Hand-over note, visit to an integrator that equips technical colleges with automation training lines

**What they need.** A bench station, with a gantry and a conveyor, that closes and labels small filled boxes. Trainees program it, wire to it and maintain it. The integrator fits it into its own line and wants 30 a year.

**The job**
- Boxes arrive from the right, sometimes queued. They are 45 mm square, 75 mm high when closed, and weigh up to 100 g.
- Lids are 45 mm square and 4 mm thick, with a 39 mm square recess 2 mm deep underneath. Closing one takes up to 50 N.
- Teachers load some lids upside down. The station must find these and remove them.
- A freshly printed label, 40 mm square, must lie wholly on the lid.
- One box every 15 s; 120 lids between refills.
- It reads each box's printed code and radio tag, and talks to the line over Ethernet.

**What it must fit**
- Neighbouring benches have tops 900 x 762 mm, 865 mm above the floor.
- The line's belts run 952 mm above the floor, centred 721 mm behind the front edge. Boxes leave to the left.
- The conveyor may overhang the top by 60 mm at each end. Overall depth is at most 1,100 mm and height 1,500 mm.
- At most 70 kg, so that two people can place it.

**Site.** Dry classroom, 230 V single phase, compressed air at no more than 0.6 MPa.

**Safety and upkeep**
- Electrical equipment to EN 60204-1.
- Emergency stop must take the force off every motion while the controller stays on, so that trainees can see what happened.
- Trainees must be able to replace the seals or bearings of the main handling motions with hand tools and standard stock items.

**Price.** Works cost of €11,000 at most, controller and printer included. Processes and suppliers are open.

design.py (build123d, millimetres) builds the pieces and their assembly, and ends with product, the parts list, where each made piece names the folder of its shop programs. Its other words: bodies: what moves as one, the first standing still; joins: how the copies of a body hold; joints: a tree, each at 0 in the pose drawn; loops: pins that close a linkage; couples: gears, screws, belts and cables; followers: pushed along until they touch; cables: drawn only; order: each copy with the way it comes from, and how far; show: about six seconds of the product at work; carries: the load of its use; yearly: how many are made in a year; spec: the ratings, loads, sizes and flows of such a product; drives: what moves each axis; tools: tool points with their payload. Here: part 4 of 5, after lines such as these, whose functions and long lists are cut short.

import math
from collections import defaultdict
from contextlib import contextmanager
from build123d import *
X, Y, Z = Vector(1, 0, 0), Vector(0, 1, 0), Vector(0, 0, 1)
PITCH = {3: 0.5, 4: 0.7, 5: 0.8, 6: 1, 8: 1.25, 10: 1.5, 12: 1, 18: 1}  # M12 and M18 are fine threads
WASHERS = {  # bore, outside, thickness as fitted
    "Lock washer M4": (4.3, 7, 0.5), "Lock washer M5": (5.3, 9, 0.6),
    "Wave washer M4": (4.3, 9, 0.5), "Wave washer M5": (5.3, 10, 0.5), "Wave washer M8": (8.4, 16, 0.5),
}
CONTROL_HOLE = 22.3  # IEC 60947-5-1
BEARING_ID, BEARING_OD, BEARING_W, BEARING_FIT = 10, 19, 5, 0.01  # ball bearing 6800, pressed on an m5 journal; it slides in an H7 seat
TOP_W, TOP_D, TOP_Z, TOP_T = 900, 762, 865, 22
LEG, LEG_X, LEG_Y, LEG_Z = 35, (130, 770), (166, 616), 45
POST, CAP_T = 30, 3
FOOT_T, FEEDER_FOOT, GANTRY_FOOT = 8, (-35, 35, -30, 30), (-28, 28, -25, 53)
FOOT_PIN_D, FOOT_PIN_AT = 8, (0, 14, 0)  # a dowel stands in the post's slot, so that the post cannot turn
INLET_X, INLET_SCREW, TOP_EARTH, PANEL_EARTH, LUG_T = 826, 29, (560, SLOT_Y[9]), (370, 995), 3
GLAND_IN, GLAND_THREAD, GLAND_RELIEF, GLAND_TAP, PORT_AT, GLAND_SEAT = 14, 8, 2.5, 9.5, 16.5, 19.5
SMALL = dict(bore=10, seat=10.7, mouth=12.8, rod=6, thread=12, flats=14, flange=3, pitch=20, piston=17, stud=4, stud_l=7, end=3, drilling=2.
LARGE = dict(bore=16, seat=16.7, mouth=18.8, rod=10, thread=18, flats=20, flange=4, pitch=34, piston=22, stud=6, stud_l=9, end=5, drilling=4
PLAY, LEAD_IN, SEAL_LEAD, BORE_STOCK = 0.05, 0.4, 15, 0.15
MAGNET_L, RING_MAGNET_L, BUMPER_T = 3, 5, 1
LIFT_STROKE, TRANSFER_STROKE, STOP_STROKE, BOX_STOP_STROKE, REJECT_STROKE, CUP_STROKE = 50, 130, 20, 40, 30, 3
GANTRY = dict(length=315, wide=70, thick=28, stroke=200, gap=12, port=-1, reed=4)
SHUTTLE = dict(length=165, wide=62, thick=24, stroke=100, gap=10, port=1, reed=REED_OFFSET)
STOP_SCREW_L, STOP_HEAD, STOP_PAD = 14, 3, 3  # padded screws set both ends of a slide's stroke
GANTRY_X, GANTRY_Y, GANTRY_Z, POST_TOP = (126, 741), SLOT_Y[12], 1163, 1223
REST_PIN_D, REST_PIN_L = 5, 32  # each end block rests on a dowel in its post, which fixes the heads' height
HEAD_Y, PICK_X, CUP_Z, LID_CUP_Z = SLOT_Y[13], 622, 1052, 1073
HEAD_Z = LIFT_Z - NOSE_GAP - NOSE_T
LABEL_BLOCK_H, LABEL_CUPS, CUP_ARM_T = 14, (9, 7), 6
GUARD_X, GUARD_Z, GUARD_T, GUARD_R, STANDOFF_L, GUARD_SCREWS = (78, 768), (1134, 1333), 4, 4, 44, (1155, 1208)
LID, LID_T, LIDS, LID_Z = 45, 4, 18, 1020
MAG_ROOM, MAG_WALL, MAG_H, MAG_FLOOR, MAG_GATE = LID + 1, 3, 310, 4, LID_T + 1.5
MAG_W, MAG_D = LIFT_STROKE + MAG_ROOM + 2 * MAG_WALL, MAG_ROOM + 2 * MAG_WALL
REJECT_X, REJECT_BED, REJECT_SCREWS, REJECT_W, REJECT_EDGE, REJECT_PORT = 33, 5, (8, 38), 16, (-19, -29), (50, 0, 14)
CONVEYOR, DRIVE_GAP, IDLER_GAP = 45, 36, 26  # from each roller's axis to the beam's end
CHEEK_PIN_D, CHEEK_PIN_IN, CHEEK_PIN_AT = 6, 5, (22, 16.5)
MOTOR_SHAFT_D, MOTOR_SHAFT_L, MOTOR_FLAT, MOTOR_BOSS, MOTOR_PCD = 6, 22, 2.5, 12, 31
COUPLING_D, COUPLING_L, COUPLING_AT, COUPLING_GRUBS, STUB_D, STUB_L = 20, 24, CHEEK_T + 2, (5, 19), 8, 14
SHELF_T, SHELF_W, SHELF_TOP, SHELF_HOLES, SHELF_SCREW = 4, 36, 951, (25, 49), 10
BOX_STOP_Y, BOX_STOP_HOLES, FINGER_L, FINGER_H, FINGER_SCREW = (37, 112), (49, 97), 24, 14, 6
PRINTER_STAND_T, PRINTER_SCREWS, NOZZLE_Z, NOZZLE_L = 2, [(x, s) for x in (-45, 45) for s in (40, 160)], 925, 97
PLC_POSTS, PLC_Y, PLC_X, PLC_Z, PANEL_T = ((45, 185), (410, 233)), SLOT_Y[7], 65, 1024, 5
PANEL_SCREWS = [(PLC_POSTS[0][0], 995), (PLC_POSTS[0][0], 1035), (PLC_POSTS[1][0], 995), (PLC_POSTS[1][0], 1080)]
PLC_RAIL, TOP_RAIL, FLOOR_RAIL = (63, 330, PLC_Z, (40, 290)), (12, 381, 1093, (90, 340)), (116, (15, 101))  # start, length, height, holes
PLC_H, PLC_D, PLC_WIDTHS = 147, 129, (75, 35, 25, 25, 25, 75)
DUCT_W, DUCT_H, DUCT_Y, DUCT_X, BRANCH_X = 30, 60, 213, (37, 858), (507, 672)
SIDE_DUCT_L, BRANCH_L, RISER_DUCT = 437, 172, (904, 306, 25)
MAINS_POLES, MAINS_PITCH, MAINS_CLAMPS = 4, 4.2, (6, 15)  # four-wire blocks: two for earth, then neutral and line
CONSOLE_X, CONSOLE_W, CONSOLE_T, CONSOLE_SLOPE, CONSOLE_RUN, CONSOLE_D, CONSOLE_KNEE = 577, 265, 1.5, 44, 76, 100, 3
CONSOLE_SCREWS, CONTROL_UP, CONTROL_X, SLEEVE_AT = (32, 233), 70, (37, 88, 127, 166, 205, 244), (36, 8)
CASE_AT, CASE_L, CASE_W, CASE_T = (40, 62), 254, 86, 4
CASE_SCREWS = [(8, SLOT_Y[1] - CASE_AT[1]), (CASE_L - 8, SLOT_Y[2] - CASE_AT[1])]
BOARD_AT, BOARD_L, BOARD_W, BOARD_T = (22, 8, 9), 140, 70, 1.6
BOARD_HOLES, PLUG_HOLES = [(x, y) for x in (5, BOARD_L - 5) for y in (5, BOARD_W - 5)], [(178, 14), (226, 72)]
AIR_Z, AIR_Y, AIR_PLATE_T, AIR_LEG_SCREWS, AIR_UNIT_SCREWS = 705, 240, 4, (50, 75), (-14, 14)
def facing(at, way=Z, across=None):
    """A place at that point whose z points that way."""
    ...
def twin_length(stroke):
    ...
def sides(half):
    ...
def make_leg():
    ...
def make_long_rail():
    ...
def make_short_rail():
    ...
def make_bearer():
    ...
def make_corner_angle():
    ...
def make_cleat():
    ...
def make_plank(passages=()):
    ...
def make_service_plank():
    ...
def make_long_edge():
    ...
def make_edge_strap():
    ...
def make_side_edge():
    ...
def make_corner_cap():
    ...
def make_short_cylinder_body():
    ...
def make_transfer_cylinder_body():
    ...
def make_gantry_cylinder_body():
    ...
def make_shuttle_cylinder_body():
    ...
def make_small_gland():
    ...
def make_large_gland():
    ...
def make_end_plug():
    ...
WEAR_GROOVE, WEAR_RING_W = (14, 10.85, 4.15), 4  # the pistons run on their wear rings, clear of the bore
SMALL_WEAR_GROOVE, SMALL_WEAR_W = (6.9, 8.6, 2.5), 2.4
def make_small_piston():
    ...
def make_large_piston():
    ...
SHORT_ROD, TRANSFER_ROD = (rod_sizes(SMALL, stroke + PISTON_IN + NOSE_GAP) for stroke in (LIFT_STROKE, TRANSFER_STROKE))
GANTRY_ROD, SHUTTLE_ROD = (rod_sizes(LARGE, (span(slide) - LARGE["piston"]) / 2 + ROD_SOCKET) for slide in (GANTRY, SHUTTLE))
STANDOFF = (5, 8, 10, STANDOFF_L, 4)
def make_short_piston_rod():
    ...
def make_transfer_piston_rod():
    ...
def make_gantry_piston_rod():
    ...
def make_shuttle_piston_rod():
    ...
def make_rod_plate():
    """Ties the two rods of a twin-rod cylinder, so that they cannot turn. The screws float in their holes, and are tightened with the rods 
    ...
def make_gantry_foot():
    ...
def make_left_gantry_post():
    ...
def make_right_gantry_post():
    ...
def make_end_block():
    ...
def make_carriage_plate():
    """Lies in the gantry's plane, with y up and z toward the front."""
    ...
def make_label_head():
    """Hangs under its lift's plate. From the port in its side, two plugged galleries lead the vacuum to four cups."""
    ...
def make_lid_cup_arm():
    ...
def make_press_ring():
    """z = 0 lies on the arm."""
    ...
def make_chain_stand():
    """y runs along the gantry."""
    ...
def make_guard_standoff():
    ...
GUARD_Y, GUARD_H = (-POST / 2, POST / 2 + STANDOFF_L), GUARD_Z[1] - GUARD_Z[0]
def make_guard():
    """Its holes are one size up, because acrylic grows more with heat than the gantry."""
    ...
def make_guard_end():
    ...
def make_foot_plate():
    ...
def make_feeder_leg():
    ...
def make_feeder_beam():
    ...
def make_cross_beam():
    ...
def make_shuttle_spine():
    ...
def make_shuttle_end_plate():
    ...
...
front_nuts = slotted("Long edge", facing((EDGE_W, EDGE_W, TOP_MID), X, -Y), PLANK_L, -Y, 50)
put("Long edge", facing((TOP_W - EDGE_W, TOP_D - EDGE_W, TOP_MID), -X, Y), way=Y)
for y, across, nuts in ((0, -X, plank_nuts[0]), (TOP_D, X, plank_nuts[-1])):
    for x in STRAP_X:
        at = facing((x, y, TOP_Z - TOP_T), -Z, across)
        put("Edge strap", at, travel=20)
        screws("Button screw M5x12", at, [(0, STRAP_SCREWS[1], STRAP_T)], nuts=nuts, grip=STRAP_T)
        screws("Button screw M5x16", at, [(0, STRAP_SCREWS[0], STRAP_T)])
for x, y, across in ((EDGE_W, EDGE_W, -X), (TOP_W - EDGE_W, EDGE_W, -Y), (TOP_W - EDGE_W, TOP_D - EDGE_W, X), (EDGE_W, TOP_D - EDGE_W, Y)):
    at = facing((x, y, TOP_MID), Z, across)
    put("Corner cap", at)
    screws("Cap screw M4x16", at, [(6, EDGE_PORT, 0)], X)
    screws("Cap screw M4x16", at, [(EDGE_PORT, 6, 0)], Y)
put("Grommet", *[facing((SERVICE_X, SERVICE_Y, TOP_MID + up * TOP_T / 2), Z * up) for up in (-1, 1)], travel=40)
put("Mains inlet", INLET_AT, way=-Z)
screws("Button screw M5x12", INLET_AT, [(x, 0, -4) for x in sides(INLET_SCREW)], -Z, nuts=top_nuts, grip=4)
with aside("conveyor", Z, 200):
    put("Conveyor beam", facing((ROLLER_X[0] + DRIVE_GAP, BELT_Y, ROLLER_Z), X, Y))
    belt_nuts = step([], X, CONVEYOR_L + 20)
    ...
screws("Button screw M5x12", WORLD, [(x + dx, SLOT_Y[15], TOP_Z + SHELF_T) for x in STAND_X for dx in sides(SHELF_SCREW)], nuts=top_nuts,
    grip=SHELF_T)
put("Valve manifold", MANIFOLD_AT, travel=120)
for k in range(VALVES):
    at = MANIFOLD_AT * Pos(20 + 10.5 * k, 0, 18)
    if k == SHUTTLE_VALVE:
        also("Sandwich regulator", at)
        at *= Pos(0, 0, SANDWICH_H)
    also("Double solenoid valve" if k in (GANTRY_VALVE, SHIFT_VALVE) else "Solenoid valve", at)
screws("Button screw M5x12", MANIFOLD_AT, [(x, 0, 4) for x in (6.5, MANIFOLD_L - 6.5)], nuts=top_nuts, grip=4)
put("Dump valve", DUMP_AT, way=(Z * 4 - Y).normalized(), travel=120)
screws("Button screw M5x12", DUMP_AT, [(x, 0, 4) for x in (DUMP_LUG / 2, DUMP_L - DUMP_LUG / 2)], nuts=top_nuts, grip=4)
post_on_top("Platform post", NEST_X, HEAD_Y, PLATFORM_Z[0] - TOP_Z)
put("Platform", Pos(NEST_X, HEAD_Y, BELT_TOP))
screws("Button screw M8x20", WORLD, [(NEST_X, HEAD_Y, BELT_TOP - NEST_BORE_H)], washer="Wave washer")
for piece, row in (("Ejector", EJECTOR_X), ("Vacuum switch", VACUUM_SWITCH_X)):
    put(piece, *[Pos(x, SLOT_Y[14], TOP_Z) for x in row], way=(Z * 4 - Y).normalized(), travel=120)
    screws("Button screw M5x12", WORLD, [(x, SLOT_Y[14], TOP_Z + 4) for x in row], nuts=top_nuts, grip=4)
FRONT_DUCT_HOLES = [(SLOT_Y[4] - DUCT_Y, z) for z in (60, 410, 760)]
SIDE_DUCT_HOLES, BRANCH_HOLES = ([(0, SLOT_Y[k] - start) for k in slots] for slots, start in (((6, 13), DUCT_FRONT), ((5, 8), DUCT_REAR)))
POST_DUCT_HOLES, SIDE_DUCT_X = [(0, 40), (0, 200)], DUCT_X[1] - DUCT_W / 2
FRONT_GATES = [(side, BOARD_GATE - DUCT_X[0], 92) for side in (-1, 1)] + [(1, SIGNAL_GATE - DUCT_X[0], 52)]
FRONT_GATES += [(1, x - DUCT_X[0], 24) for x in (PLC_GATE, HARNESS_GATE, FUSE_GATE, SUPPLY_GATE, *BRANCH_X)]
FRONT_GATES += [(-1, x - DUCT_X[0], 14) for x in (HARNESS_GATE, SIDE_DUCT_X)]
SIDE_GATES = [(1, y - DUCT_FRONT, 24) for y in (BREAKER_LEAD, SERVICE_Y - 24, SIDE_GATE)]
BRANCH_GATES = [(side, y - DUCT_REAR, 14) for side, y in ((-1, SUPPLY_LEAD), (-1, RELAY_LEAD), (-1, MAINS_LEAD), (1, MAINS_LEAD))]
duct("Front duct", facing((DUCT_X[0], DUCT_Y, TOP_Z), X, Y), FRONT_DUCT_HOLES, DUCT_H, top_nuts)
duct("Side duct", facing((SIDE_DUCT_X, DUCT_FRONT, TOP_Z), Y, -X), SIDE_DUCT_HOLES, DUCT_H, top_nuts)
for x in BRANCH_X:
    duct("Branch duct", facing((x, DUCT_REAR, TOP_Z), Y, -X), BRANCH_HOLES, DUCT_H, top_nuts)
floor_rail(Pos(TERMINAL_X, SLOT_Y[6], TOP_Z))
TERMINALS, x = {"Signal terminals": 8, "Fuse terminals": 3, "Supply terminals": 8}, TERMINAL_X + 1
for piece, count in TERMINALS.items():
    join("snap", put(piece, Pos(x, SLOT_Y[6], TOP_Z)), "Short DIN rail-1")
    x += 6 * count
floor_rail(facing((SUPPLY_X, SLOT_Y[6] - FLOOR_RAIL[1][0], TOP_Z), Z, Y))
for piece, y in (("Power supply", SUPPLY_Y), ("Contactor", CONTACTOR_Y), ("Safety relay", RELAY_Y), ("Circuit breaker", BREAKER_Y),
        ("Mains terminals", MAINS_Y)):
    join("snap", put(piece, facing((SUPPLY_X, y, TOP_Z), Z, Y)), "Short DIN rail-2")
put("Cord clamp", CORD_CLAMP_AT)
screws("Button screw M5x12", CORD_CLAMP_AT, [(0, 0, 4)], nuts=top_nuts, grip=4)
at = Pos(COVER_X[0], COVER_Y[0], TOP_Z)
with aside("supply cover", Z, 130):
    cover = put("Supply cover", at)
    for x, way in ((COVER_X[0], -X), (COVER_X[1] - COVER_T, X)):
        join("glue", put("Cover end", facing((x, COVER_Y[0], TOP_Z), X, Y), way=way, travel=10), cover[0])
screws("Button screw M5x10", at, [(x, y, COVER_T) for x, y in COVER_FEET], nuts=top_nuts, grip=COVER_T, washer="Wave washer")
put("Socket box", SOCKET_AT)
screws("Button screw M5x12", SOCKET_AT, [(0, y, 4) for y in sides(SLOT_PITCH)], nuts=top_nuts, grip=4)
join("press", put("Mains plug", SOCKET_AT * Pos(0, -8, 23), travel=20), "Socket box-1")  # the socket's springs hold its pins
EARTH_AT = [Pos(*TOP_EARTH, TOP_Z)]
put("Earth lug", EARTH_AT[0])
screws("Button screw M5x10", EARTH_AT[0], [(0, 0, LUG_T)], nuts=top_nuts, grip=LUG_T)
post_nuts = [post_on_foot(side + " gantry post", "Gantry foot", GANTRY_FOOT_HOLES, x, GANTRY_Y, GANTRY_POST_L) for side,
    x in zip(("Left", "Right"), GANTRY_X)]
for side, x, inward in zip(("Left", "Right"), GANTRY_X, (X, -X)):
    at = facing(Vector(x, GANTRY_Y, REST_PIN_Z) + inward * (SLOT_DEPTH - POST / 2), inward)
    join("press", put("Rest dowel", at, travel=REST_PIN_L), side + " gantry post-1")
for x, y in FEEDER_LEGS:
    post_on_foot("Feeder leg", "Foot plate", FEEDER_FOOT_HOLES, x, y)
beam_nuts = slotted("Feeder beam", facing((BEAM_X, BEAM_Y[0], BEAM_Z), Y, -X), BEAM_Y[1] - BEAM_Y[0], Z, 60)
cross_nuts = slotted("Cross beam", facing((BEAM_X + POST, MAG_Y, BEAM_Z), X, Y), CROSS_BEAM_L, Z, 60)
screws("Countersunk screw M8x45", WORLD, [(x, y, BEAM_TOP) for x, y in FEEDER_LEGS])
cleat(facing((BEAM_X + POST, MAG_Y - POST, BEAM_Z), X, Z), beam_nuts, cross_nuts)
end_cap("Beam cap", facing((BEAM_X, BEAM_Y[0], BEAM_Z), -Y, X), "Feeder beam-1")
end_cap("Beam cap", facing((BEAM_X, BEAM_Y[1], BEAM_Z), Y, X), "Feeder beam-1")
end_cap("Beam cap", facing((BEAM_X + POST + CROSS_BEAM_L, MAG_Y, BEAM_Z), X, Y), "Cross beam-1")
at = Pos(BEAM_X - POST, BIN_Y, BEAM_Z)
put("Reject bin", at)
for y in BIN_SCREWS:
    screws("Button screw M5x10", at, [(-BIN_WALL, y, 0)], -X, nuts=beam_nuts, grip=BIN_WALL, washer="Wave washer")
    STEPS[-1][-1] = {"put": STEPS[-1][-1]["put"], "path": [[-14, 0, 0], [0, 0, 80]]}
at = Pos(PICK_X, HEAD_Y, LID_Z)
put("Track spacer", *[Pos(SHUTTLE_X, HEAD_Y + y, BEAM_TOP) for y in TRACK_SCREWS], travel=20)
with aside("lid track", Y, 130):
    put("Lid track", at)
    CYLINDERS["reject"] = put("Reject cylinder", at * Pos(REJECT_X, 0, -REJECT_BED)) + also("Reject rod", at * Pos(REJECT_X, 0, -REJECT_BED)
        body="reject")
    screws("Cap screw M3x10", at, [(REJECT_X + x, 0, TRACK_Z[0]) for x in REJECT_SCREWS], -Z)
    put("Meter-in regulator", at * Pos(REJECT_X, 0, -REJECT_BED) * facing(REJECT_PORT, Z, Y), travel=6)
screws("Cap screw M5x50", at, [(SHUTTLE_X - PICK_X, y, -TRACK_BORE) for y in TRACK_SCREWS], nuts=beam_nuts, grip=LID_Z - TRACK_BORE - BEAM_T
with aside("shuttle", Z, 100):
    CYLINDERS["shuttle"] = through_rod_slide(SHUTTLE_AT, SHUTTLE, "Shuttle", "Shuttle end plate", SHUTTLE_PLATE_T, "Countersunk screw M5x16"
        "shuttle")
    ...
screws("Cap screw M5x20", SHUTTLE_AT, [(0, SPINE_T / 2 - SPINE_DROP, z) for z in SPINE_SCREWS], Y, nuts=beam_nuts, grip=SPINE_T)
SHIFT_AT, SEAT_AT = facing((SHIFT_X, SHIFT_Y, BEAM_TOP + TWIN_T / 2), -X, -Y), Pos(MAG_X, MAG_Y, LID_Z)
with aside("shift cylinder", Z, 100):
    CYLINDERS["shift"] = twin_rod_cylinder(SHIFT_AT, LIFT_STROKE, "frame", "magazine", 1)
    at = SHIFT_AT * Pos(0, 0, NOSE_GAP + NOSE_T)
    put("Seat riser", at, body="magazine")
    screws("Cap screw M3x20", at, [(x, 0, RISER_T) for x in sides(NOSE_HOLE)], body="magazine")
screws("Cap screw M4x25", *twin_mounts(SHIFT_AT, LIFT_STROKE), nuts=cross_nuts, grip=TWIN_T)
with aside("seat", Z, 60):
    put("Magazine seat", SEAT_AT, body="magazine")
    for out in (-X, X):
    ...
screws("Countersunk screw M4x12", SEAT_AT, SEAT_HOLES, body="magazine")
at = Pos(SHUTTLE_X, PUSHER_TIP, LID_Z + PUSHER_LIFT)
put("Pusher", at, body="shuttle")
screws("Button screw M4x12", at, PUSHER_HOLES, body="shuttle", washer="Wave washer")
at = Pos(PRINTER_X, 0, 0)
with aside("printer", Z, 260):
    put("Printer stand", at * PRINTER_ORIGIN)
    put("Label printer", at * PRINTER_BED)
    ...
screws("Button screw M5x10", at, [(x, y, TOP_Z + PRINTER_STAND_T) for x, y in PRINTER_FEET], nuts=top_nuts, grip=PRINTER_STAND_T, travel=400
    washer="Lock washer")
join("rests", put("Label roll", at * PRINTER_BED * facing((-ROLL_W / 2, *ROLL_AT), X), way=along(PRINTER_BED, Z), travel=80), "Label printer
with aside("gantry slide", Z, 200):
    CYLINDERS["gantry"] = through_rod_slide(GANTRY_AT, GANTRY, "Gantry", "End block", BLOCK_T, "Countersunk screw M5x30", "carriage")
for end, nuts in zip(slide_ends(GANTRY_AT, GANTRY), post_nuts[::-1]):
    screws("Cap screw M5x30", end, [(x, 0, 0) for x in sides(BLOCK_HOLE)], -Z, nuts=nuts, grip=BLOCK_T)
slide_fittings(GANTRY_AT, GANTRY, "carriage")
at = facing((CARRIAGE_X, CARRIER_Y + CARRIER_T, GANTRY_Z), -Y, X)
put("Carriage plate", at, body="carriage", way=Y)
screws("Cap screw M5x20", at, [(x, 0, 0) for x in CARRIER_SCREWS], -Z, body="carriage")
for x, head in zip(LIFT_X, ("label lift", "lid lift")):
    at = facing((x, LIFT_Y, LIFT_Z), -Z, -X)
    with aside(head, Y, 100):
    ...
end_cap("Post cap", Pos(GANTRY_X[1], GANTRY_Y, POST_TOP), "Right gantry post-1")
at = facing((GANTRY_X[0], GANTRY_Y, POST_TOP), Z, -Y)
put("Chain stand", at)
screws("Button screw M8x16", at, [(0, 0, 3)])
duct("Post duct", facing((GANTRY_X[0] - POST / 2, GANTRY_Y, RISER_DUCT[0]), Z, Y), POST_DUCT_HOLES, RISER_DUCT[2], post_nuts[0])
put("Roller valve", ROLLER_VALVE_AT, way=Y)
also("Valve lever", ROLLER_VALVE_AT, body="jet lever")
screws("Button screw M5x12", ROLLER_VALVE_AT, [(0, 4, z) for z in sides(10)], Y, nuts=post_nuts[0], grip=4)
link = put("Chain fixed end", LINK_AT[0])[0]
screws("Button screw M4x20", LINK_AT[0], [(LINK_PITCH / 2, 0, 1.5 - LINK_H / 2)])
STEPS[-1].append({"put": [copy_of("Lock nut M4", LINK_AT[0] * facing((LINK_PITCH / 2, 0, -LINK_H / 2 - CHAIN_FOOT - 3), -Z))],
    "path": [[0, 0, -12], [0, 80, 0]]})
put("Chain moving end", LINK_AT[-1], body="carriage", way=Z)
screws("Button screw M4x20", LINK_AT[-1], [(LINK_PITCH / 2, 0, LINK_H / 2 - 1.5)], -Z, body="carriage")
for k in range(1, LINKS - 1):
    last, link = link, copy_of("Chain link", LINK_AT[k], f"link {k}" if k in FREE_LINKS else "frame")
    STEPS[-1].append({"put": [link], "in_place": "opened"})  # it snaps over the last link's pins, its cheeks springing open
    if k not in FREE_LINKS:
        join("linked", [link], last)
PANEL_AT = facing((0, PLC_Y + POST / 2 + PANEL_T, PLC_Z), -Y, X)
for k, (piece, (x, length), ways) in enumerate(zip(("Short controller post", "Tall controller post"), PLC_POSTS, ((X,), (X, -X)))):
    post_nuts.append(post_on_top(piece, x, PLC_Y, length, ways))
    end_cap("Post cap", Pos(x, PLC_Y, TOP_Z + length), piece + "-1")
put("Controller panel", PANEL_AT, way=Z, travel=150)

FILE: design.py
for nuts, pair in zip(post_nuts[2:], (PANEL_SCREWS[:2], PANEL_SCREWS[2:])):
    screws("Button screw M5x12", PANEL_AT, [(x, z - PLC_Z, 0) for x, z in pair], -Z, nuts=nuts, grip=PANEL_T)
EARTH_AT.append(PANEL_AT * facing((PANEL_EARTH[0], PANEL_EARTH[1] - PLC_Z, 0), -Z, -Y))
put("Earth lug", EARTH_AT[1], travel=20)
screws("Button screw M5x8", EARTH_AT[1], [(0, 0, LUG_T)])
for piece, (start, _, z, holes) in (("Controller rail", PLC_RAIL), ("Shield rail", TOP_RAIL)):
    at = PANEL_AT * Pos(start, z - PLC_Z, PANEL_T)
    put(piece, at)
    screws("Button screw M4x8", at, [(x, 0, 1) for x in holes], washer="Lock washer")
x, HARNESS_END = PLC_X, Vector(PLC_X + sum(PLC_WIDTHS[:3]) + 12, 274, PLC_Z - PLC_H / 2)
for piece, wide in zip(("Power module", "CPU", "Signal module", "Signal module", "Signal module", "Communication module"), PLC_WIDTHS):
    at = PANEL_AT * Pos(x, 0, PANEL_T)
    join("snap", put(piece, at), "Controller rail-1")
    if piece in ("CPU", "Signal module"):
        also("CPU display" if piece == "CPU" else "Label strip", at)
    if x < HARNESS_END.X < x + wide:
        also("Cord grip", facing(HARNESS_END, -Z))
    x += wide
SWITCH_AT = PANEL_AT * Pos(x + 10, 0, PANEL_T)
join("snap", put("Network switch", SWITCH_AT), "Controller rail-1")

# Interface module, console and air unit
at = Pos(*CASE_AT, TOP_Z)
put("Interface base", at)
screws("Button screw M5x12", at, [(x, y, CASE_T) for x, y in CASE_SCREWS], nuts=top_nuts, grip=CASE_T, washer="Wave washer")
with aside("board", Z, 50):
    put("Relay board", at * Pos(*BOARD_AT))
    join("solder", put("Field terminals", at * Pos(*BOARD_AT[:2], BOARD_TOP)), "Relay board-1")
put("Interface cover", at)
put("Harness plug", at)
put("Tapping screw", *[at * Pos(x, y, BOARD_TOP + 4) for x, y in BOARD_SCREWS], *[at * Pos(x, y, BOARD_AT[2] + 6) for x, y in PLUG_HOLES], travel=40)
CONSOLE_AT = Pos(CONSOLE_X, 0, TOP_Z)
with aside("console", Z, 100):
    desk = put("Console", CONSOLE_AT)
    for x, way in ((0, -X), (CONSOLE_W - CONSOLE_T, X)):
        join("weld", put("Console end", CONSOLE_AT * facing((x, 0, 0), X, Y), way=way, travel=10), desk[0])
    for piece, at in zip(("Emergency stop", "Selector", "Start button", "Stop button", "Selector", "Reset button"), CONTROLS):
        at = CONSOLE_AT * at
        put("Emergency disc" if piece == "Emergency stop" else "Legend plate", at)
        put(piece, at * Pos(0, 0, LEGEND_T))
        also("Bezel", at * Pos(0, 0, LEGEND_T + 2))
        STEPS[-1].append({"put": [copy_of("Contact block", at * facing((0, 0, -CONSOLE_T), -Z, X))], "path": [list(along(at, Z) * -12), [0, 0, -80]]})
screws("Button screw M5x10", CONSOLE_AT, [(x, -CONSOLE_T, -TOP_T / 2) for x in CONSOLE_SCREWS], -Y, nuts=front_nuts, grip=CONSOLE_T,
    washer="Lock washer")
AIR_PLATE_AT, AIR_AT = facing((LEG_X[1] + LEG / 2, LEG_Y[0], AIR_Z), X, Y), Pos(LEG_X[1] + LEG / 2 + AIR_PLATE_T, AIR_Y, AIR_Z)
with aside("air unit", X, 150):
    put("Air unit plate", AIR_PLATE_AT)
    put("Air unit", AIR_AT, way=X)
    also("Filter bowl", AIR_AT * Pos(AIR_LINE_X, 0, 0))
    also("Shut-off knob", AIR_AT * Pos(HAND_VALVE_AT))
    for piece in ("Gauge", "Gauge dial"):
        also(piece, AIR_AT * facing(GAUGE_AT + GAUGE_WAY * GAUGE_OUT, GAUGE_WAY, Z.cross(GAUGE_WAY)))
    screws("Button screw M4x10", AIR_AT, [(-AIR_PLATE_T, y, 0) for y in AIR_UNIT_SCREWS], -X)
screws("Button screw M5x12", AIR_PLATE_AT, [(0, y, AIR_PLATE_T) for y in AIR_LEG_SCREWS], nuts=leg_nuts[LEG_X[1], LEG_Y[0]], grip=AIR_PLATE_T)

# Guard and magazine
for x, nuts in zip(GANTRY_X, post_nuts):
    places = [facing((x, GANTRY_Y + POST / 2, z), Y, Z) for z in GUARD_SCREWS]
    nuts["put"] += [copy_of("Slot nut M5", at) for at in places]
    put("Guard stand-off", *places, travel=10)
with aside("guard", Z, 220):
    put("Guard", Pos(GUARD_X[0], GANTRY_Y, GUARD_Z[0]))
    for x, way in ((GUARD_X[0], -X), (GUARD_X[1] - GUARD_T, X)):
        join("glue", put("Guard end", facing((x, GANTRY_Y, GUARD_Z[0]), X, Y), way=way, travel=10), "Guard-1")
for x, nuts in zip(GANTRY_X, post_nuts):
    screws("Button screw M5x12", WORLD, [(x, GANTRY_Y + GUARD_Y[0] - GUARD_T, z) for z in GUARD_SCREWS], -Y, nuts=nuts, grip=GUARD_T,
        washer="Wave washer")
    screws("Button screw M4x12", WORLD, [(x, GANTRY_Y + GUARD_Y[1] + GUARD_T, z) for z in GUARD_SCREWS], Y, washer="Wave washer")
with aside("magazine", Z, 330):
    floor = put("Magazine floor", SEAT_AT * Rot(180, 0, 0), body="magazine")
    walls = put("Magazine wall", *[SEAT_AT * facing(out * (MAG_W / 2 - MAG_WALL), out, Z.cross(out)) for out in (-X, X)], body="magazine", way=Z)
    walls += put("Magazine divider", SEAT_AT * facing(((MAG_ROOM - LIFT_STROKE) / 2, 0, 0), X, Y), body="magazine", way=Z)
    faces = put("Magazine face", *[SEAT_AT * facing(out * (MAG_ROOM / 2), out, Z.cross(out)) for out in (-Y, Y)], body="magazine")
    for sheet in floor + faces:
        join("glue", walls, sheet)
join("rests", floor, "Magazine seat-1")
# A stack drops when its lowest lid has gone
for column in sides(LIFT_STROKE / 2):
    under = floor
    for k in range(LIDS):
        fed = column < 0 and k == 0
        lid = put("Lid", SEAT_AT * Pos(column, 0, k * LID_T), body="lid" if fed else "magazine", travel=MAG_H + 10)
        if not fed and not (column < 0 and k == 1):
            join("rests", lid, under[0])
        under = lid


def copies(piece, shape):
    return [at * shape for at in PLACES[piece]]


if __name__ == "__main__":
    assembly = Compound(children=[
        *copies("Leg", make_leg()),  # Leg
        *copies("Foot", make_foot()),  # Foot
        *copies("Foot stud", make_foot_stud()),  # Foot stud
        *copies("Nut M10", make_nut(10, 16, 8.4)),  # Nut M10
        *copies("Short rail", make_short_rail()),  # Short rail
        *copies("Long rail", make_long_rail()),  # Long rail
        *copies("Corner angle", make_corner_angle()),  # Corner angle
        *copies("Slot nut M6", make_slot_nut(6)),  # Slot nut M6
        *copies("Button screw M6x16", make_screw("Button screw M6x16")),  # Button screw M6x16
        *copies("Bearer", make_bearer()),  # Bearer
        *copies("Plank", make_plank()),  # Plank
        *copies("Washer M6", make_ring(6.4, 12, 1.6)),  # Washer M6
        *copies("Cap screw M6x35", make_screw("Cap screw M6x35")),  # Cap screw M6x35
        *copies("Service plank", make_service_plank()),  # Service plank
        *copies("Side edge", make_side_edge()),  # Side edge
        *copies("Cap screw M4x40", make_screw("Cap screw M4x40")),  # Cap screw M4x40
        *copies("Long edge", make_long_edge()),  # Long edge
        *copies("Edge strap", make_edge_strap()),  # Edge strap
        *copies("Corner cap", make_corner_cap()),  # Corner cap
        *copies("Cap screw M4x16", make_screw("Cap screw M4x16")),  # Cap screw M4x16
        *copies("Grommet", make_grommet()),  # Grommet
        *copies("Mains inlet", make_mains_inlet()),  # Mains inlet
        *copies("Slot nut M5", make_slot_nut(5)),  # Slot nut M5
        *copies("Button screw M5x12", make_screw("Button screw M5x12")),  # Button screw M5x12
        *copies("Conveyor beam", make_conveyor_beam()),  # Conveyor beam
        *copies("Motor cheek", make_motor_cheek()),  # Motor cheek
        *copies("Drive cheek", make_drive_cheek()),  # Drive cheek
        *copies("Cheek dowel", make_ring(0, CHEEK_PIN_D, CONVEYOR + 2 * CHEEK_PIN_IN)),  # Cheek dowel
        *copies("Jack block", make_jack_block()),  # Jack block
        *copies("Cap screw M4x35", make_screw("Cap screw M4x35")),  # Cap screw M4x35
        *copies("Thin nut M4", make_nut(4, 7, 2.2)),  # Thin nut M4
        *copies("Coupling", make_coupling()),  # Coupling
        *copies("Set screw M4x8", make_screw("Set screw M4x8")),  # Set screw M4x8
        *copies("Motor spacer", make_motor_spacer()),  # Motor spacer
        *copies("Motor plate", make_motor_plate()),  # Motor plate
        *copies("Dead plate", make_dead_plate()),  # Dead plate
        *copies("Bearing outer ring", make_ring(13.3, BEARING_OD, BEARING_W)),  # Bearing outer ring
        *copies("Bearing inner ring", make_ring(BEARING_ID, 12.9, BEARING_W)),  # Bearing inner ring
        *copies("Belt motor", make_belt_motor()),  # Belt motor
        *copies("Motor shaft", make_motor_shaft()),  # Motor shaft
        *copies("Countersunk screw M5x16", make_screw("Countersunk screw M5x16")),  # Countersunk screw M5x16
        *copies("Right cheek", make_right_cheek()),  # Right cheek
        *copies("Drive roller", make_drive_roller()),  # Drive roller
        *copies("Idler roller", make_idler_roller()),  # Idler roller
        *copies("Belt", make_belt()),  # Belt
        *copies("Left cheek", make_left_cheek()),  # Left cheek
        *copies("Conveyor stand", make_conveyor_stand()),  # Conveyor stand
        *copies("Sensor shelf", make_sensor_shelf()),  # Sensor shelf
        *copies("Stopper cylinder", make_stopper_cylinder()),  # Stopper cylinder
        *copies("Stopper rod", make_stopper_rod()),  # Stopper rod
        *copies("Button screw M4x10", make_screw("Button screw M4x10")),  # Button screw M4x10
        *copies("Branch regulator", make_flow_regulator(2)),  # Branch regulator
        *copies("Flow regulator", make_flow_regulator()),  # Flow regulator
        *copies("Box stop cylinder", make_box_stop_cylinder()),  # Box stop cylinder
        *copies("Box stop rod", make_box_stop_rod()),  # Box stop rod
        *copies("Stop shelf", make_stop_shelf()),  # Stop shelf
        *copies("Stop finger", make_stop_finger()),  # Stop finger
        *copies("Countersunk screw M3x30", make_screw("Countersunk screw M3x30")),  # Countersunk screw M3x30
        *copies("Photocell plate", make_photocell_plate()),  # Photocell plate
        *copies("Reed switch", make_reed_switch()),  # Reed switch
        *copies("Cap screw M3x8", make_screw("Cap screw M3x8")),  # Cap screw M3x8
        *copies("Cap screw M4x45", make_screw("Cap screw M4x45")),  # Cap screw M4x45
        *copies("Code reader", make_code_reader()),  # Code reader
        *copies("RFID head", make_rfid_head()),  # RFID head
        *copies("Photocell", make_photocell()),  # Photocell
        *copies("Transfer shelf", make_transfer_shelf()),  # Transfer shelf
        *copies("Cylinder spacer", make_cylinder_spacer()),  # Cylinder spacer
        *copies("Transfer cylinder body", make_transfer_cylinder_body()),  # Transfer cylinder body
        *copies("Small piston", make_small_piston()),  # Small piston
        *copies("Piston seal 10", make_o_ring(7, 1.5)),  # Piston seal 10
        *copies("Piston magnet", make_ring(0, 6, MAGNET_L)),  # Piston magnet
        *copies("Transfer piston rod", make_transfer_piston_rod()),  # Transfer piston rod
        *copies("Small gland", make_small_gland()),  # Small gland
        *copies("Bumper", make_split_ring(7, 9.5, BUMPER_T)),  # Bumper
        *copies("Gland seal 10", make_o_ring(10, 1.5)),  # Gland seal 10
        *copies("Rod seal 6", make_o_ring(6, 1.5)),  # Rod seal 6
        *copies("Bush 6", make_ring(SMALL["rod"] + PLAY, *SMALL["bush"])),  # Bush 6
        *copies("Small wear ring", make_split_ring(SMALL_WEAR_GROOVE[0], SMALL["bore"] - PLAY, SMALL_WEAR_W)),  # Small wear ring
        *copies("End plug", make_end_plug()),  # End plug
        *copies("Rod plate", make_rod_plate()),  # Rod plate
        *copies("Box cup", make_box_cup()),  # Box cup
        *copies("Lock nut M4", make_nut(4, 7, 5)),  # Lock nut M4
        *copies("Guide holder", make_guide_holder()),  # Guide holder
        *copies("Button screw M5x20", make_screw("Button screw M5x20")),  # Button screw M5x20
        *copies("Rear guide", make_rear_guide()),  # Rear guide
        *copies("Guide pin", make_guide_pin()),  # Guide pin
        *copies("Set screw M3x6", make_screw("Set screw M3x6")),  # Set screw M3x6
        *copies("Entry guide", make_entry_guide()),  # Entry guide
        *copies("Exit guide", make_exit_guide()),  # Exit guide
        *copies("Clamp anvil", make_clamp_anvil()),  # Clamp anvil
        *copies("Link plate", make_link_plate()),  # Link plate
        *copies("Platform post", make_platform_post()),  # Platform post
        *copies("Cleat", make_cleat()),  # Cleat
        *copies("Platform", make_platform()),  # Platform
        *copies("Button screw M8x20", make_screw("Button screw M8x20")),  # Button screw M8x20
        *copies("Wave washer M8", make_ring(*WASHERS["Wave washer M8"])),  # Wave washer M8
        *copies("Wave washer M5", make_ring(*WASHERS["Wave washer M5"])),  # Wave washer M5
        *copies("Wave washer M4", make_ring(*WASHERS["Wave washer M4"])),  # Wave washer M4
        *copies("Lock washer M5", make_ring(*WASHERS["Lock washer M5"])),  # Lock washer M5
        *copies("Lock washer M4", make_ring(*WASHERS["Lock washer M4"])),  # Lock washer M4
        *copies("Countersunk screw M8x25", make_screw("Countersunk screw M8x25")),  # Countersunk screw M8x25
        *copies("Valve manifold", make_manifold()),  # Valve manifold
        *copies("Solenoid valve", make_valve()),  # Solenoid valve
        *copies("Double solenoid valve", make_valve(2)),  # Double solenoid valve
        *copies("Sandwich regulator", make_sandwich_regulator()),  # Sandwich regulator
        *copies("Dump valve", make_dump_valve()),  # Dump valve
        *copies("Ejector", make_footed(14, 40, 24)),  # Ejector
        *copies("Vacuum switch", make_footed(26, 26, 28)),  # Vacuum switch
        *copies("Front duct", make_duct(DUCT_LIDS["Front duct lid"], DUCT_H, FRONT_DUCT_HOLES, FRONT_GATES, 1)),  # Front duct
        *copies("Button screw M5x10", make_screw("Button screw M5x10")),  # Button screw M5x10
        *copies("Front duct lid", make_front_duct_lid()),  # Front duct lid
        *copies("Side duct", make_duct(SIDE_DUCT_L, DUCT_H, SIDE_DUCT_HOLES, SIDE_GATES, -1)),  # Side duct
        *copies("Side duct lid", make_side_duct_lid()),  # Side duct lid
        *copies("Branch duct", make_duct(BRANCH_L, DUCT_H, BRANCH_HOLES, BRANCH_GATES)),  # Branch duct
        *copies("Branch duct lid", make_branch_duct_lid()),  # Branch duct lid
        *copies("Short DIN rail", make_din_rail(*FLOOR_RAIL, 5)),  # Short DIN rail

        *copies("Button screw M5x8", make_screw("Button screw M5x8")),  # Button screw M5x8
        *copies("Signal terminals", make_terminals(TERMINALS["Signal terminals"])),  # Signal terminals
        *copies("Fuse terminals", make_terminals(TERMINALS["Fuse terminals"])),  # Fuse terminals
        *copies("Supply terminals", make_terminals(TERMINALS["Supply terminals"])),  # Supply terminals
        *copies("Power supply", make_power_supply()),  # Power supply
        *copies("Circuit breaker", make_circuit_breaker()),  # Circuit breaker
        *copies("Safety relay", make_safety_relay()),  # Safety relay
        *copies("Contactor", make_contactor()),  # Contactor
        *copies("Mains terminals", make_terminals(MAINS_POLES, MAINS_PITCH, MAINS_CLAMPS)),  # Mains terminals
        *copies("Cord clamp", make_cord_clamp()),  # Cord clamp
        *copies("Supply cover", make_supply_cover()),  # Supply cover
        *copies("Cover end", make_cover_end()),  # Cover end
        *copies("Socket box", make_socket_box()),  # Socket box
        *copies("Mains plug", make_mains_plug()),  # Mains plug
        *copies("Earth lug", make_earth_lug()),  # Earth lug
        *copies("Left gantry post", make_left_gantry_post()),  # Left gantry post
        *copies("Gantry foot", make_gantry_foot()),  # Gantry foot
        *copies("Foot dowel", make_ring(0, FOOT_PIN_D, 2 * FOOT_T)),  # Foot dowel
        *copies("Rest dowel", make_ring(0, REST_PIN_D, REST_PIN_L)),  # Rest dowel
        *copies("Button screw M5x16", make_screw("Button screw M5x16")),  # Button screw M5x16
        *copies("Right gantry post", make_right_gantry_post()),  # Right gantry post
        *copies("Feeder leg", make_feeder_leg()),  # Feeder leg
        *copies("Foot plate", make_foot_plate()),  # Foot plate
        *copies("Feeder beam", make_feeder_beam()),  # Feeder beam
        *copies("Cross beam", make_cross_beam()),  # Cross beam
        *copies("Countersunk screw M8x45", make_screw("Countersunk screw M8x45")),  # Countersunk screw M8x45
        *copies("Beam cap", make_end_cap(2)),  # Beam cap
        *copies("Reject bin", make_reject_bin()),  # Reject bin
        *copies("Track spacer", make_track_spacer()),  # Track spacer
        *copies("Lid track", make_lid_track()),  # Lid track
        *copies("Reject cylinder", make_reject_cylinder()),  # Reject cylinder
        *copies("Reject rod", make_reject_rod()),  # Reject rod
        *copies("Meter-in regulator", make_flow_regulator()),  # Meter-in regulator
        *copies("Cap screw M3x10", make_screw("Cap screw M3x10")),  # Cap screw M3x10
        *copies("Cap screw M5x50", make_screw("Cap screw M5x50")),  # Cap screw M5x50
        *copies("Shuttle cylinder body", make_shuttle_cylinder_body()),  # Shuttle cylinder body
        *copies("Large piston", make_large_piston()),  # Large piston
        *copies("Piston seal 16", make_o_ring(12, 2)),  # Piston seal 16
        *copies("Wear ring", make_split_ring(WEAR_GROOVE[0], LARGE["bore"] - PLAY, WEAR_RING_W)),  # Wear ring
        *copies("Ring magnet", make_ring(11, 15, RING_MAGNET_L)),  # Ring magnet
        *copies("Shuttle piston rod", make_shuttle_piston_rod()),  # Shuttle piston rod
        *copies("Large gland", make_large_gland()),  # Large gland
        *copies("Gland seal 16", make_o_ring(16, 1.5)),  # Gland seal 16
        *copies("Rod seal 10", make_o_ring(10, 1.5)),  # Rod seal 10
        *copies("Bush 10", make_ring(LARGE["rod"] + PLAY, *LARGE["bush"])),  # Bush 10
        *copies("Shuttle end plate", make_shuttle_end_plate()),  # Shuttle end plate
        *copies("Stop screw", make_stop_screw()),  # Stop screw
        *copies("Stop pad", make_ring(0, 7, STOP_PAD)),  # Stop pad
        *copies("Thin nut M5", make_nut(5, 8, 2.7)),  # Thin nut M5
        *copies("Shuttle spine", make_shuttle_spine()),  # Shuttle spine
        *copies("Countersunk screw M4x20", make_screw("Countersunk screw M4x20")),  # Countersunk screw M4x20
        *copies("Cap screw M5x20", make_screw("Cap screw M5x20")),  # Cap screw M5x20
        *copies("Short cylinder body", make_short_cylinder_body()),  # Short cylinder body
        *copies("Short piston rod", make_short_piston_rod()),  # Short piston rod
        *copies("Seat riser", make_seat_riser()),  # Seat riser
        *copies("Cap screw M3x20", make_screw("Cap screw M3x20")),  # Cap screw M3x20
        *copies("Slot nut M4", make_slot_nut(4)),  # Slot nut M4
        *copies("Cap screw M4x25", make_screw("Cap screw M4x25")),  # Cap screw M4x25
        *copies("Magazine seat", make_magazine_seat()),  # Magazine seat
        *copies("Magazine guide", make_magazine_guide()),  # Magazine guide
        *copies("Tie mount", make_tie_mount()),  # Tie mount
        *copies("Countersunk screw M3x10", make_screw("Countersunk screw M3x10")),  # Countersunk screw M3x10
        *copies("Through-beam sensor", make_beam_sensor()),  # Through-beam sensor
        *copies("Countersunk screw M4x12", make_screw("Countersunk screw M4x12")),  # Countersunk screw M4x12
        *copies("Pusher", make_pusher()),  # Pusher
        *copies("Button screw M4x12", make_screw("Button screw M4x12")),  # Button screw M4x12
        *copies("Printer stand", make_printer_stand()),  # Printer stand
        *copies("Label printer", make_printer()),  # Label printer
        *copies("Peel plate", make_peel_plate()),  # Peel plate
        *copies("Button screw M4x8", make_screw("Button screw M4x8")),  # Button screw M4x8
        *copies("Cord strain relief", make_ring(5, 12, 14)),  # Cord strain relief
        *copies("Air jet", make_nozzle()),  # Air jet
        *copies("Nut M5", make_nut(5, 8, 4.7)),  # Nut M5
        *copies("Label roll", make_ring(26, ROLL_D, ROLL_W)),  # Label roll
        *copies("Gantry cylinder body", make_gantry_cylinder_body()),  # Gantry cylinder body
        *copies("Gantry piston rod", make_gantry_piston_rod()),  # Gantry piston rod
        *copies("End block", make_end_block()),  # End block
        *copies("Countersunk screw M5x30", make_screw("Countersunk screw M5x30")),  # Countersunk screw M5x30
        *copies("Cap screw M5x30", make_screw("Cap screw M5x30")),  # Cap screw M5x30
        *copies("Carriage plate", make_carriage_plate()),  # Carriage plate
        *copies("Label head", make_label_head()),  # Label head
        *copies("Label cup", make_cup(8, HEAD_Z - LABEL_BLOCK_H - CUP_Z)),  # Label cup
        *copies("Set screw M5x5", make_screw("Set screw M5x5")),  # Set screw M5x5
        *copies("Tube fitting", make_tube_fitting()),  # Tube fitting
        *copies("Lid cup arm", make_lid_cup_arm()),  # Lid cup arm
        *copies("Press ring", make_press_ring()),  # Press ring
        *copies("Cup holder", make_cup_holder()),  # Cup holder
        *copies("Lid cup", make_lid_cup()),  # Lid cup
        *copies("Barb elbow", make_barb_elbow()),  # Barb elbow
        *copies("Cap screw M3x12", make_screw("Cap screw M3x12")),  # Cap screw M3x12
        *copies("Post cap", make_end_cap(1)),  # Post cap
        *copies("Chain stand", make_chain_stand()),  # Chain stand
        *copies("Button screw M8x16", make_screw("Button screw M8x16")),  # Button screw M8x16
        *copies("Post duct", make_duct(RISER_DUCT[1], RISER_DUCT[2], POST_DUCT_HOLES)),  # Post duct
        *copies("Post duct lid", make_post_duct_lid()),  # Post duct lid
        *copies("Roller valve", make_roller_valve()),  # Roller valve
        *copies("Valve lever", make_valve_lever()),  # Valve lever
        *copies("Chain fixed end", make_chain_link(-1)),  # Chain fixed end
        *copies("Button screw M4x20", make_screw("Button screw M4x20")),  # Button screw M4x20
        *copies("Chain moving end", make_chain_link(1)),  # Chain moving end
        *copies("Chain link", make_chain_link()),  # Chain link
        *copies("Short controller post", make_short_controller_post()),  # Short controller post
        *copies("Tall controller post", make_tall_controller_post()),  # Tall controller post
        *copies("Controller panel", make_controller_panel()),  # Controller panel
        *copies("Controller rail", make_din_rail(PLC_RAIL[1], PLC_RAIL[3], 4, slotted=True)),  # Controller rail
        *copies("Shield rail", make_din_rail(TOP_RAIL[1], TOP_RAIL[3], 4, slotted=True)),  # Shield rail
        *copies("Power module", make_plc_module(PLC_WIDTHS[0])),  # Power module
        *copies("CPU", make_cpu()),  # CPU
        *copies("CPU display", make_pane(3, 31, 4, 68)),  # CPU display
        *copies("Signal module", make_plc_module(PLC_WIDTHS[2])),  # Signal module
        *copies("Label strip", make_pane(11, 19, -62, 62)),  # Label strip
        *copies("Cord grip", make_ring(11, 16, 12)),  # Cord grip
        *copies("Communication module", make_plc_module(PLC_WIDTHS[-1])),  # Communication module
        *copies("Network switch", make_network_switch()),  # Network switch
        *copies("Interface base", make_interface_base()),  # Interface base
        *copies("Relay board", make_relay_board()),  # Relay board
        *copies("Field terminals", make_field_terminals()),  # Field terminals
        *copies("Interface cover", make_interface_cover()),  # Interface cover
        *copies("Harness plug", make_harness_plug()),  # Harness plug
        *copies("Tapping screw", make_tapping_screw()),  # Tapping screw
        *copies("Console", make_console()),  # Console
        *copies("Console end", make_console_end()),  # Console end
        *copies("Emergency disc", make_ring(CONTROL_HOLE, 60, LEGEND_T)),  # Emergency disc
        *copies("Emergency stop", make_stop_button()),  # Emergency stop
        *copies("Bezel", make_ring(23, 29, 7)),  # Bezel
        *copies("Contact block", make_contact_block()),  # Contact block
        *copies("Legend plate", make_legend_plate()),  # Legend plate
        *copies("Selector", make_selector()),  # Selector
        *copies("Start button", make_push_button()),  # Start button
        *copies("Stop button", make_push_button()),  # Stop button
        *copies("Reset button", make_push_button()),  # Reset button
        *copies("Air unit plate", make_air_unit_plate()),  # Air unit plate
        *copies("Air unit", make_air_unit()),  # Air unit
        *copies("Filter bowl", make_filter_bowl()),  # Filter bowl
        *copies("Shut-off knob", make_shut_off_knob()),  # Shut-off knob
        *copies("Gauge", make_gauge()),  # Gauge
        *copies("Gauge dial", make_dial()),  # Gauge dial
        *copies("Guard stand-off", make_guard_standoff()),  # Guard stand-off
        *copies("Guard", make_guard()),  # Guard
        *copies("Guard end", make_guard_end()),  # Guard end
        *copies("Magazine floor", make_magazine_floor()),  # Magazine floor
        *copies("Magazine wall", make_magazine_wall()),  # Magazine wall
        *copies("Magazine divider", make_magazine_divider()),  # Magazine divider
        *copies("Magazine face", make_magazine_face()),  # Magazine face
        *copies("Lid", make_lid()),  # Lid
    ])

# ---------------------------------------------------------------- pieces and axes


def thread(outside, d, start, way, length, pitch=None):
    return {"male": outside, "d": d, "pitch": pitch or PITCH[d], "from": list(start), "to": list(Vector(start) + way * length)}


def male(*sizes):
    return thread(True, *sizes)


def female(*sizes):
    return thread(False, *sizes)


def barrel_threads(size, length):
    return [female(size["thread"], (x, 0, z), way, GLAND_TAP) for x in sides(size["pitch"] / 2) for z, way in ((0, Z), (length, -Z))]


def stud_thread(sizes):
    return [male(sizes[0], (0, 0, -2), -Z, sizes[1] - 2)]


def shelf_threads(holes=SHELF_HOLES):
    return [female(4, (0, y, 0), Z, 9) for y in holes]


def made(folder, material, finish, threads=None):
    return {"folder": folder, "material": material, "finish": finish, **({"threads": threads} if threads else {})}


def bought(name, finish, grams, **more):
    return {"bought": name, "finish": finish, "grams": grams, **more}


PROFILE, PLATE, SHEET = "aluminium 6063-T6", "aluminium 6061-T6", "aluminium 5052-H32"
CREAM, DUCT_GREY, PLC_GREY = "#ece4d2 plastic", "#cfc3b8 plastic", "#5a5d66 plastic"
VALVE_ISLAND = "manifold with 12 solenoid valves 24 V 0.4 W: two double 5/2, six 5/2 and four 3/2 with spring return, one regulator, silencers"
CONTROL_THREAD = [thread(True, 22, (0, 0, 0), -Z, 14, 1)]
PIECES = {
    "Leg": made("leg", PROFILE, "aluminium", [female(10, (0, 0, 0), Z, 36)]),
    "Long rail": made("long_rail", PROFILE, "aluminium"),
    "Short rail": made("short_rail", PROFILE, "aluminium"),
    "Bearer": made("bearer", PROFILE, "aluminium"),
    "Plank": made("plank", PROFILE, "aluminium"),
    "Service plank": made("service_plank", PROFILE, "aluminium"),
    "Long edge": made("long_edge", PROFILE, "aluminium"),
    "Side edge": made("side_edge", PROFILE, "aluminium"),
    "Cleat": made("cleat", PROFILE, "aluminium"),
    "Left gantry post": made("left_gantry_post", PROFILE, "aluminium"),
    "Right gantry post": made("right_gantry_post", PROFILE, "aluminium"),
    "Short controller post": made("short_controller_post", PROFILE, "aluminium"),
    "Tall controller post": made("tall_controller_post", PROFILE, "aluminium"),
    "Platform post": made("platform_post", PROFILE, "aluminium"),
    "Feeder leg": made("feeder_leg", PROFILE, "aluminium"),
    "Feeder beam": made("feeder_beam", PROFILE, "aluminium"),
    "Cross beam": made("cross_beam", PROFILE, "aluminium"),
    "Conveyor beam": made("conveyor_beam", PROFILE, "aluminium"),
    "Short cylinder body": made("short_cylinder_body", PROFILE, "aluminium", barrel_threads(SMALL, twin_length(LIFT_STROKE))),
    "Transfer cylinder body": made("transfer_cylinder_body", PROFILE, "aluminium", barrel_threads(SMALL, twin_length(TRANSFER_STROKE))),
    "Gantry cylinder body": made("gantry_cylinder_body", PROFILE, "aluminium", barrel_threads(LARGE, GANTRY["length"])),
    "Shuttle cylinder body": made("shuttle_cylinder_body", PROFILE, "aluminium", barrel_threads(LARGE, SHUTTLE["length"])),
    "Corner angle": made("corner_angle", SHEET, "aluminium"),
    "Sensor shelf": made("sensor_shelf", SHEET, "aluminium"),
    "Stop shelf": made("stop_shelf", SHEET, "aluminium"),
    "Photocell plate": made("photocell_plate", SHEET, "aluminium"),
    "Motor plate": made("motor_plate", SHEET, "aluminium"),
    "Transfer shelf": made("transfer_shelf", SHEET, "aluminium"),
    "Conveyor stand": made("conveyor_stand", SHEET, "aluminium"),
    "Link plate": made("link_plate", SHEET, "aluminium"),
    "Printer stand": made("printer_stand", SHEET, "aluminium"),
    "Controller panel": made("controller_panel", SHEET, "aluminium"),
    "Air unit plate": made("air_unit_plate", SHEET, "aluminium"),
    "Chain stand": made("chain_stand", SHEET, "black paint"),
    "Small piston": made("small_piston", "phosphor bronze", "bronze", [female(SMALL["stud"], (0, 0, SMALL["piston"]), -Z, 8.5)]),
    "Large piston": made("large_piston", PLATE, "aluminium", [female(LARGE["stud"], (0, 0, 0), Z, LARGE["piston"])]),
    "Gantry foot": made("gantry_foot", PLATE, "aluminium"),
    "Rod plate": made("rod_plate", PLATE, "aluminium"),
    "End block": made("end_block", PLATE, "aluminium"),
    "Carriage plate": made("carriage_plate", PLATE, "aluminium"),
    "Label head": made("label_head", PLATE, "aluminium"),
    "Lid cup arm": made("lid_cup_arm", PLATE, "aluminium"),
    "Press ring": made("press_ring", PLATE, "aluminium"),
    "Magazine guide": made("magazine_guide", PLATE, "aluminium"),
    "Foot plate": made("foot_plate", PLATE, "aluminium"),
    "Shuttle spine": made("shuttle_spine", PLATE, "aluminium"),
    "Shuttle end plate": made("shuttle_end_plate", PLATE, "aluminium"),
    "Seat riser": made("seat_riser", PLATE, "aluminium"),
    "Magazine seat": made("magazine_seat", PLATE, "aluminium"),
    "Lid track": made("lid_track", PLATE, "aluminium"),
    "Track spacer": made("track_spacer", PLATE, "aluminium"),
    "Cylinder spacer": made("cylinder_spacer", PLATE, "aluminium"),
    "Right cheek": made("right_cheek", PLATE, "aluminium"),
    "Left cheek": made("left_cheek", PLATE, "aluminium"),
    "Motor cheek": made("motor_cheek", PLATE, "aluminium"),
    "Drive cheek": made("drive_cheek", PLATE, "aluminium"),
    "Jack block": made("jack_block", PLATE, "aluminium"),
    "Motor spacer": made("motor_spacer", PLATE, "aluminium"),
    "Clamp anvil": made("clamp_anvil", PLATE, "aluminium"),
    "Stop finger": made("stop_finger", PLATE, "aluminium"),
    "Drive roller": made("drive_roller", PLATE, "aluminium"),
    "Idler roller": made("idler_roller", PLATE, "aluminium"),
    "Guide holder": made("guide_holder", PLATE, "aluminium"),
    "Small gland": made("small_gland", "phosphor bronze", "nickel", [male(SMALL["thread"], (0, 0, GLAND_RELIEF), Z, GLAND_THREAD - GLAND_RELIEF)]),
    "Large gland": made("large_gland", "phosphor bronze", "nickel", [male(LARGE["thread"], (0, 0, GLAND_RELIEF), Z, GLAND_THREAD - GLAND_RELIEF)]),
    "End plug": made("end_plug", PLATE, "aluminium", [male(SMALL["thread"], (0, 0, GLAND_RELIEF), Z, GLAND_THREAD - GLAND_RELIEF)]),
    "Short piston rod": made("short_piston_rod", "stainless steel 303", "stainless steel", stud_thread(SHORT_ROD)),
    "Transfer piston rod": made("transfer_piston_rod", "stainless steel 303", "stainless steel", stud_thread(TRANSFER_ROD)),
    "Gantry piston rod": made("gantry_piston_rod", "stainless steel 303", "stainless steel", stud_thread(GANTRY_ROD)),
    "Shuttle piston rod": made("shuttle_piston_rod", "stainless steel 303", "stainless steel", stud_thread(SHUTTLE_ROD)),
    "Guard stand-off": made("guard_standoff", "stainless steel 303", "stainless steel", stud_thread(STANDOFF)),
    "Console": made("console", "stainless steel 304", "stainless steel"),
    "Console end": made("console_end", "stainless steel 304", "stainless steel"),
    "Dead plate": made("dead_plate", "stainless steel 304", "stainless steel"),
    "Peel plate": made("peel_plate", "stainless steel 304", "stainless steel"),
    "Edge strap": made("edge_strap", "mild steel S235", "zinc steel"),
    "Rear guide": made("rear_guide", "stainless steel 304", "stainless steel"),
    "Entry guide": made("entry_guide", "stainless steel 304", "stainless steel"),
    "Exit guide": made("exit_guide", "stainless steel 304", "stainless steel"),
    "Guide pin": made("guide_pin", "stainless steel 304", "stainless steel"),
    "Guard": made("guard", "acrylic", "clear"),
    "Guard end": made("guard_end", "acrylic", "clear"),
    "Supply cover": made("supply_cover", "acrylic", "clear"),
    "Cover end": made("cover_end", "acrylic", "clear"),
    "Magazine floor": made("magazine_floor", "acrylic", "clear"),
    "Magazine face": made("magazine_face", "acrylic", "clear"),
    "Magazine wall": made("magazine_wall", "acrylic", "clear"),
    "Magazine divider": made("magazine_divider", "acrylic", "clear"),
    "Pusher": made("pusher", "acetal (POM)", "white plastic"),
    "Platform": made("platform", "acetal (POM)", "white plastic"),
    "Corner cap": made("corner_cap", "PA12", "black plastic"),
    "Reject bin": made("reject_bin", "PA12", "#b9b9b6 plastic"),
    "Interface base": made("interface_base", "PA12", CREAM),
    "Interface cover": made("interface_cover", "PA12", CREAM),
    "Front duct lid": made("front_duct_lid", "PVC", DUCT_GREY),
    "Side duct lid": made("side_duct_lid", "PVC", DUCT_GREY),
    "Branch duct lid": made("branch_duct_lid", "PVC", DUCT_GREY),
    "Post duct lid": made("post_duct_lid", "PVC", DUCT_GREY),
    "Relay board": made("relay_board", "FR4", "green plastic"),
    "Nut M10": {"bought": "ISO4032 M10"},
    "Lock nut M4": {"bought": "ISO10511 M4"},
    "Nut M5": {"bought": "ISO4032 M5"},
    "Washer M6": bought("toothed contact washer M6, 12 x 1.6", "zinc steel", 1, material="steel"),
    "Lock washer M4": bought("serrated conical lock washer M4, 7 x 4.3 x 0.5", "zinc steel", 0.1, material="spring steel"),
    "Lock washer M5": bought("serrated conical lock washer M5, 9 x 5.3 x 0.6", "zinc steel", 0.2, material="spring steel"),
    **{f"Wave washer M{d}": {"bought": f"DIN137 M{d}"} for d in (4, 5, 8)},
    "Tapping screw": {"bought": "TAPPING 2.9x13"},
    "Bearing outer ring": {"bought": "BEARING 6800"},
    "Bearing inner ring": {"bought": "BEARING 6800"},
    "Piston seal 10": {"bought": "ORING 7x1.5"},
    "Piston seal 16": {"bought": "ORING 12x2"},
    "Gland seal 10": {"bought": "ORING 10x1.5"},
    "Gland seal 16": {"bought": "ORING 16x1.5"},
    "Rod seal 6": {"bought": "ORING 6x1.5"},
    "Rod seal 10": {"bought": "ORING 10x1.5"},
    "Bush 6": bought("PTFE-lined plain bush 6 x 8 x 6", "bronze", 1, material="steel"),
    "Bush 10": bought("PTFE-lined plain bush 10 x 12 x 8", "bronze", 2, material="steel"),
    "Small wear ring": bought("split PTFE piston wear ring 10 x 6.9 x 2.4", "#6b5a48 plastic", 0.2, material="PTFE", flexible=True),
    "Piston magnet": {"bought": "MAGNET 6x3"},
    "Thin nut M4": {"bought": "ISO4035 M4"},
    "Thin nut M5": {"bought": "ISO4035 M5"},
    "Foot dowel": {"bought": "ISO2338 8x16"},
    "Rest dowel": {"bought": "ISO2338 5x32"},
    "Cheek dowel": {"bought": "ISO2338 6x55"},
    "Bumper": bought("urethane bumper ring 9.5 x 7 x 1, 90 Shore A", "#d9b25a rubber", 0.1, material="TPU"),
    "Wear ring": bought("split PTFE piston wear ring 16 x 14 x 4", "#6b5a48 plastic", 0.4, material="PTFE", flexible=True),
    "Stop screw": bought("stop screw M5 x 14 with urethane pad", "zinc steel", 4, material="steel", threads=[male(5, (0, 0, 0), -Z, STOP_SCREW_L)]),
    "Stop pad": bought("stop screw M5 x 14 with urethane pad", "#d9b25a rubber", 0.2, material="TPU"),
    "Ring magnet": bought("NdFeB ring magnet 15 x 11 x 5", "nickel", 3),
    **{f"Slot nut M{d}": bought(f"roll-in T-slot nut with spring ball and earthing teeth, slot 8, M{d}", "zinc steel", 5, material="steel",
        threads=[female(d, (0, 0, -1), -Z, 6)]) for d in (4, 5, 6)},
    "Foot": bought("levelling foot 75, M10", "black plastic", 60),
    "Foot stud": bought("levelling foot 75, M10", "zinc steel", 38, material="steel", threads=[male(10, (0, 0, 27), Z, 45)]),
    "Post cap": bought("profile end cap 30 x 30", "black plastic", 3),
    "Beam cap": bought("profile end cap 30 x 60", "black plastic", 6),
    "Flow regulator": bought("one-way flow regulator, M5 elbow, tube 4", "white plastic", 7, threads=[male(5, (0, 0, 0), -Z, 4)]),
    "Meter-in regulator": bought("one-way flow regulator, meter-in, M5 elbow, tube 4", "white plastic", 7, threads=[male(5, (0, 0, 0), -Z, 4)]),
    "Branch regulator": bought("one-way flow regulator, M5 branch elbow, tube 4", "white plastic", 8, threads=[male(5, (0, 0, 0), -Z, 4)]),
    "Tube fitting": bought("push-in fitting M5, tube 4", "nickel", 3, threads=[male(5, (0, 0, 0), -Z, 4)]),
    "Reed switch": bought("reed switch 24 V 40 mA, closes at 2 mT", "black plastic", 5),
    "Label cup": bought("telescopic flat suction cup 8, M5", "black plastic", 4, threads=[male(5, (0, 0, 0), -Z, 4)]),
    "Box cup": bought("telescopic suction cup 14, M5", "black plastic", 6, threads=[male(5, (0, 0, 0), -Z, 4)]),
    "Cup holder": bought("telescopic suction cup 16 with spring buffer, M8", "nickel", 4, threads=[male(8, (0, 0, 0), Z, CUP_HOLDER_L)]),
    "Lid cup": bought("telescopic suction cup 16 with spring buffer, M8", "black plastic", 5, threads=[female(3, (0, 0, LID_CUP_TOP), -Z, 4)]),
    "Barb elbow": bought("barb elbow M3, tube 4", "nickel", 1, threads=[male(3, (0, 0, 0), -Z, 3)]),
    "Chain fixed end": bought("energy chain 18 x 40, R45", "black plastic", 5),
    "Chain moving end": bought("energy chain 18 x 40, R45", "black plastic", 5),
    "Chain link": bought("energy chain 18 x 40, R45", "black plastic", 4),
    "Lid": bought("box lid 45 x 45", "#3f7ff0 plastic", 4, prop=True),
    "Label roll": bought("roll of thermal labels 40 x 40, on backing 44 wide", "#b8955f plastic", 120, material="card", prop=True),
    "Through-beam sensor": bought("through-beam photoelectric sensor 24 V 15 mA", "#d8d8d4 plastic", 15),
    "Tie mount": bought("screw-on cable tie mount with tie", "white plastic", 1),
    "Reject cylinder": bought("single-acting air cylinder, bore 6, stroke 30, spring return", "aluminium", 32,
        threads=[female(3, (x, 0, 0), Z, 5) for x in REJECT_SCREWS] + [female(5, REJECT_PORT, -Z, 5)]),
    "Reject rod": bought("single-acting air cylinder, bore 6, stroke 30, spring return", "stainless steel", 4),
    "Stopper cylinder": bought("double-acting air cylinder, bore 10, stroke 20", "aluminium", 75,
        threads=shelf_threads() + [female(5, p, -X, 5) for p in STOPPER_PORTS]),
    "Stopper rod": bought("double-acting air cylinder, bore 10, stroke 20", "stainless steel", 14),
    "Box stop cylinder": bought("non-rotating air cylinder with guide rod and plate, bore 10, stroke 40", "aluminium", 120,
        threads=[*shelf_threads(BOX_STOP_HOLES), *[female(5, p, X, 5) for p in BOX_STOP_PORTS],
            *[female(4, (0, y, STOPPER_H), -Z, 9) for y in PHOTOCELL_HOLES], female(3, BOX_STOP_REED, -Z, 7)]),
    "Box stop rod": bought("non-rotating air cylinder with guide rod and plate, bore 10, stroke 40", "stainless steel", 40,
        threads=[female(3, p, Y, 7) for p in FINGER_TAPS]),
    "Code reader": bought("bar code and QR reader 24 V 3 W, RS-232", "black plastic", 60, threads=shelf_threads()),
    "RFID head": bought("RFID read and write head 24 V 2 W", "#bcbcba plastic", 110, threads=shelf_threads()),
    "Photocell": bought("diffuse photoelectric sensor 24 V 20 mA", "dark grey plastic", 14, threads=shelf_threads()),
    "Belt": bought("endless conveyor belt 42 x 1945", "#1f3d36 plastic", 130, material="rubber"),
    "Belt motor": bought("DC gear motor 24 V 15 W, 50:1, 60 rpm", "steel", 290, threads=[female(3, (x, 0, 0), Z, 6) for x in sides(MOTOR_PCD / 2)]),
    "Motor shaft": bought("DC gear motor 24 V 15 W, 50:1, 60 rpm", "steel", 10),
    "Coupling": bought("Oldham coupling 20 x 24, bores 6 and 8, 2 N m", "aluminium", 16,
        threads=[female(4, (0, COUPLING_D / 2, z), -Y, 6) for z in COUPLING_GRUBS]),
    "Label printer": bought("direct thermal label printer with peeler, 230 V 60 W, RS-232", "black plastic", 1500,
        threads=[female(4, (x, s, 0), Z, 10) for x, s in PRINTER_SCREWS] + [female(4, tap.position, tap.direction, 8) for tap in PEEL_TAPS]),
    "Cord strain relief": bought("direct thermal label printer with peeler, 230 V 60 W, RS-232", "black plastic", 2),
    "Air jet": bought("air jet nozzle, M5", "nickel", 18, threads=[male(5, (0, 0, 0), -Y, 10), female(5, NOZZLE_PORT, -Y, 5)]),
    "Roller valve": bought("3/2 roller lever air valve, spring return", "#77746c plastic", 60),
    "Valve lever": bought("3/2 roller lever air valve, spring return", "black plastic", 4),
    "Short DIN rail": bought("top-hat rail 35 x 7.5, 116 long", "zinc steel", 40, material="steel"),
    "Controller rail": bought("slotted top-hat rail 35 x 7.5, 330 long", "zinc steel", 110, material="steel"),
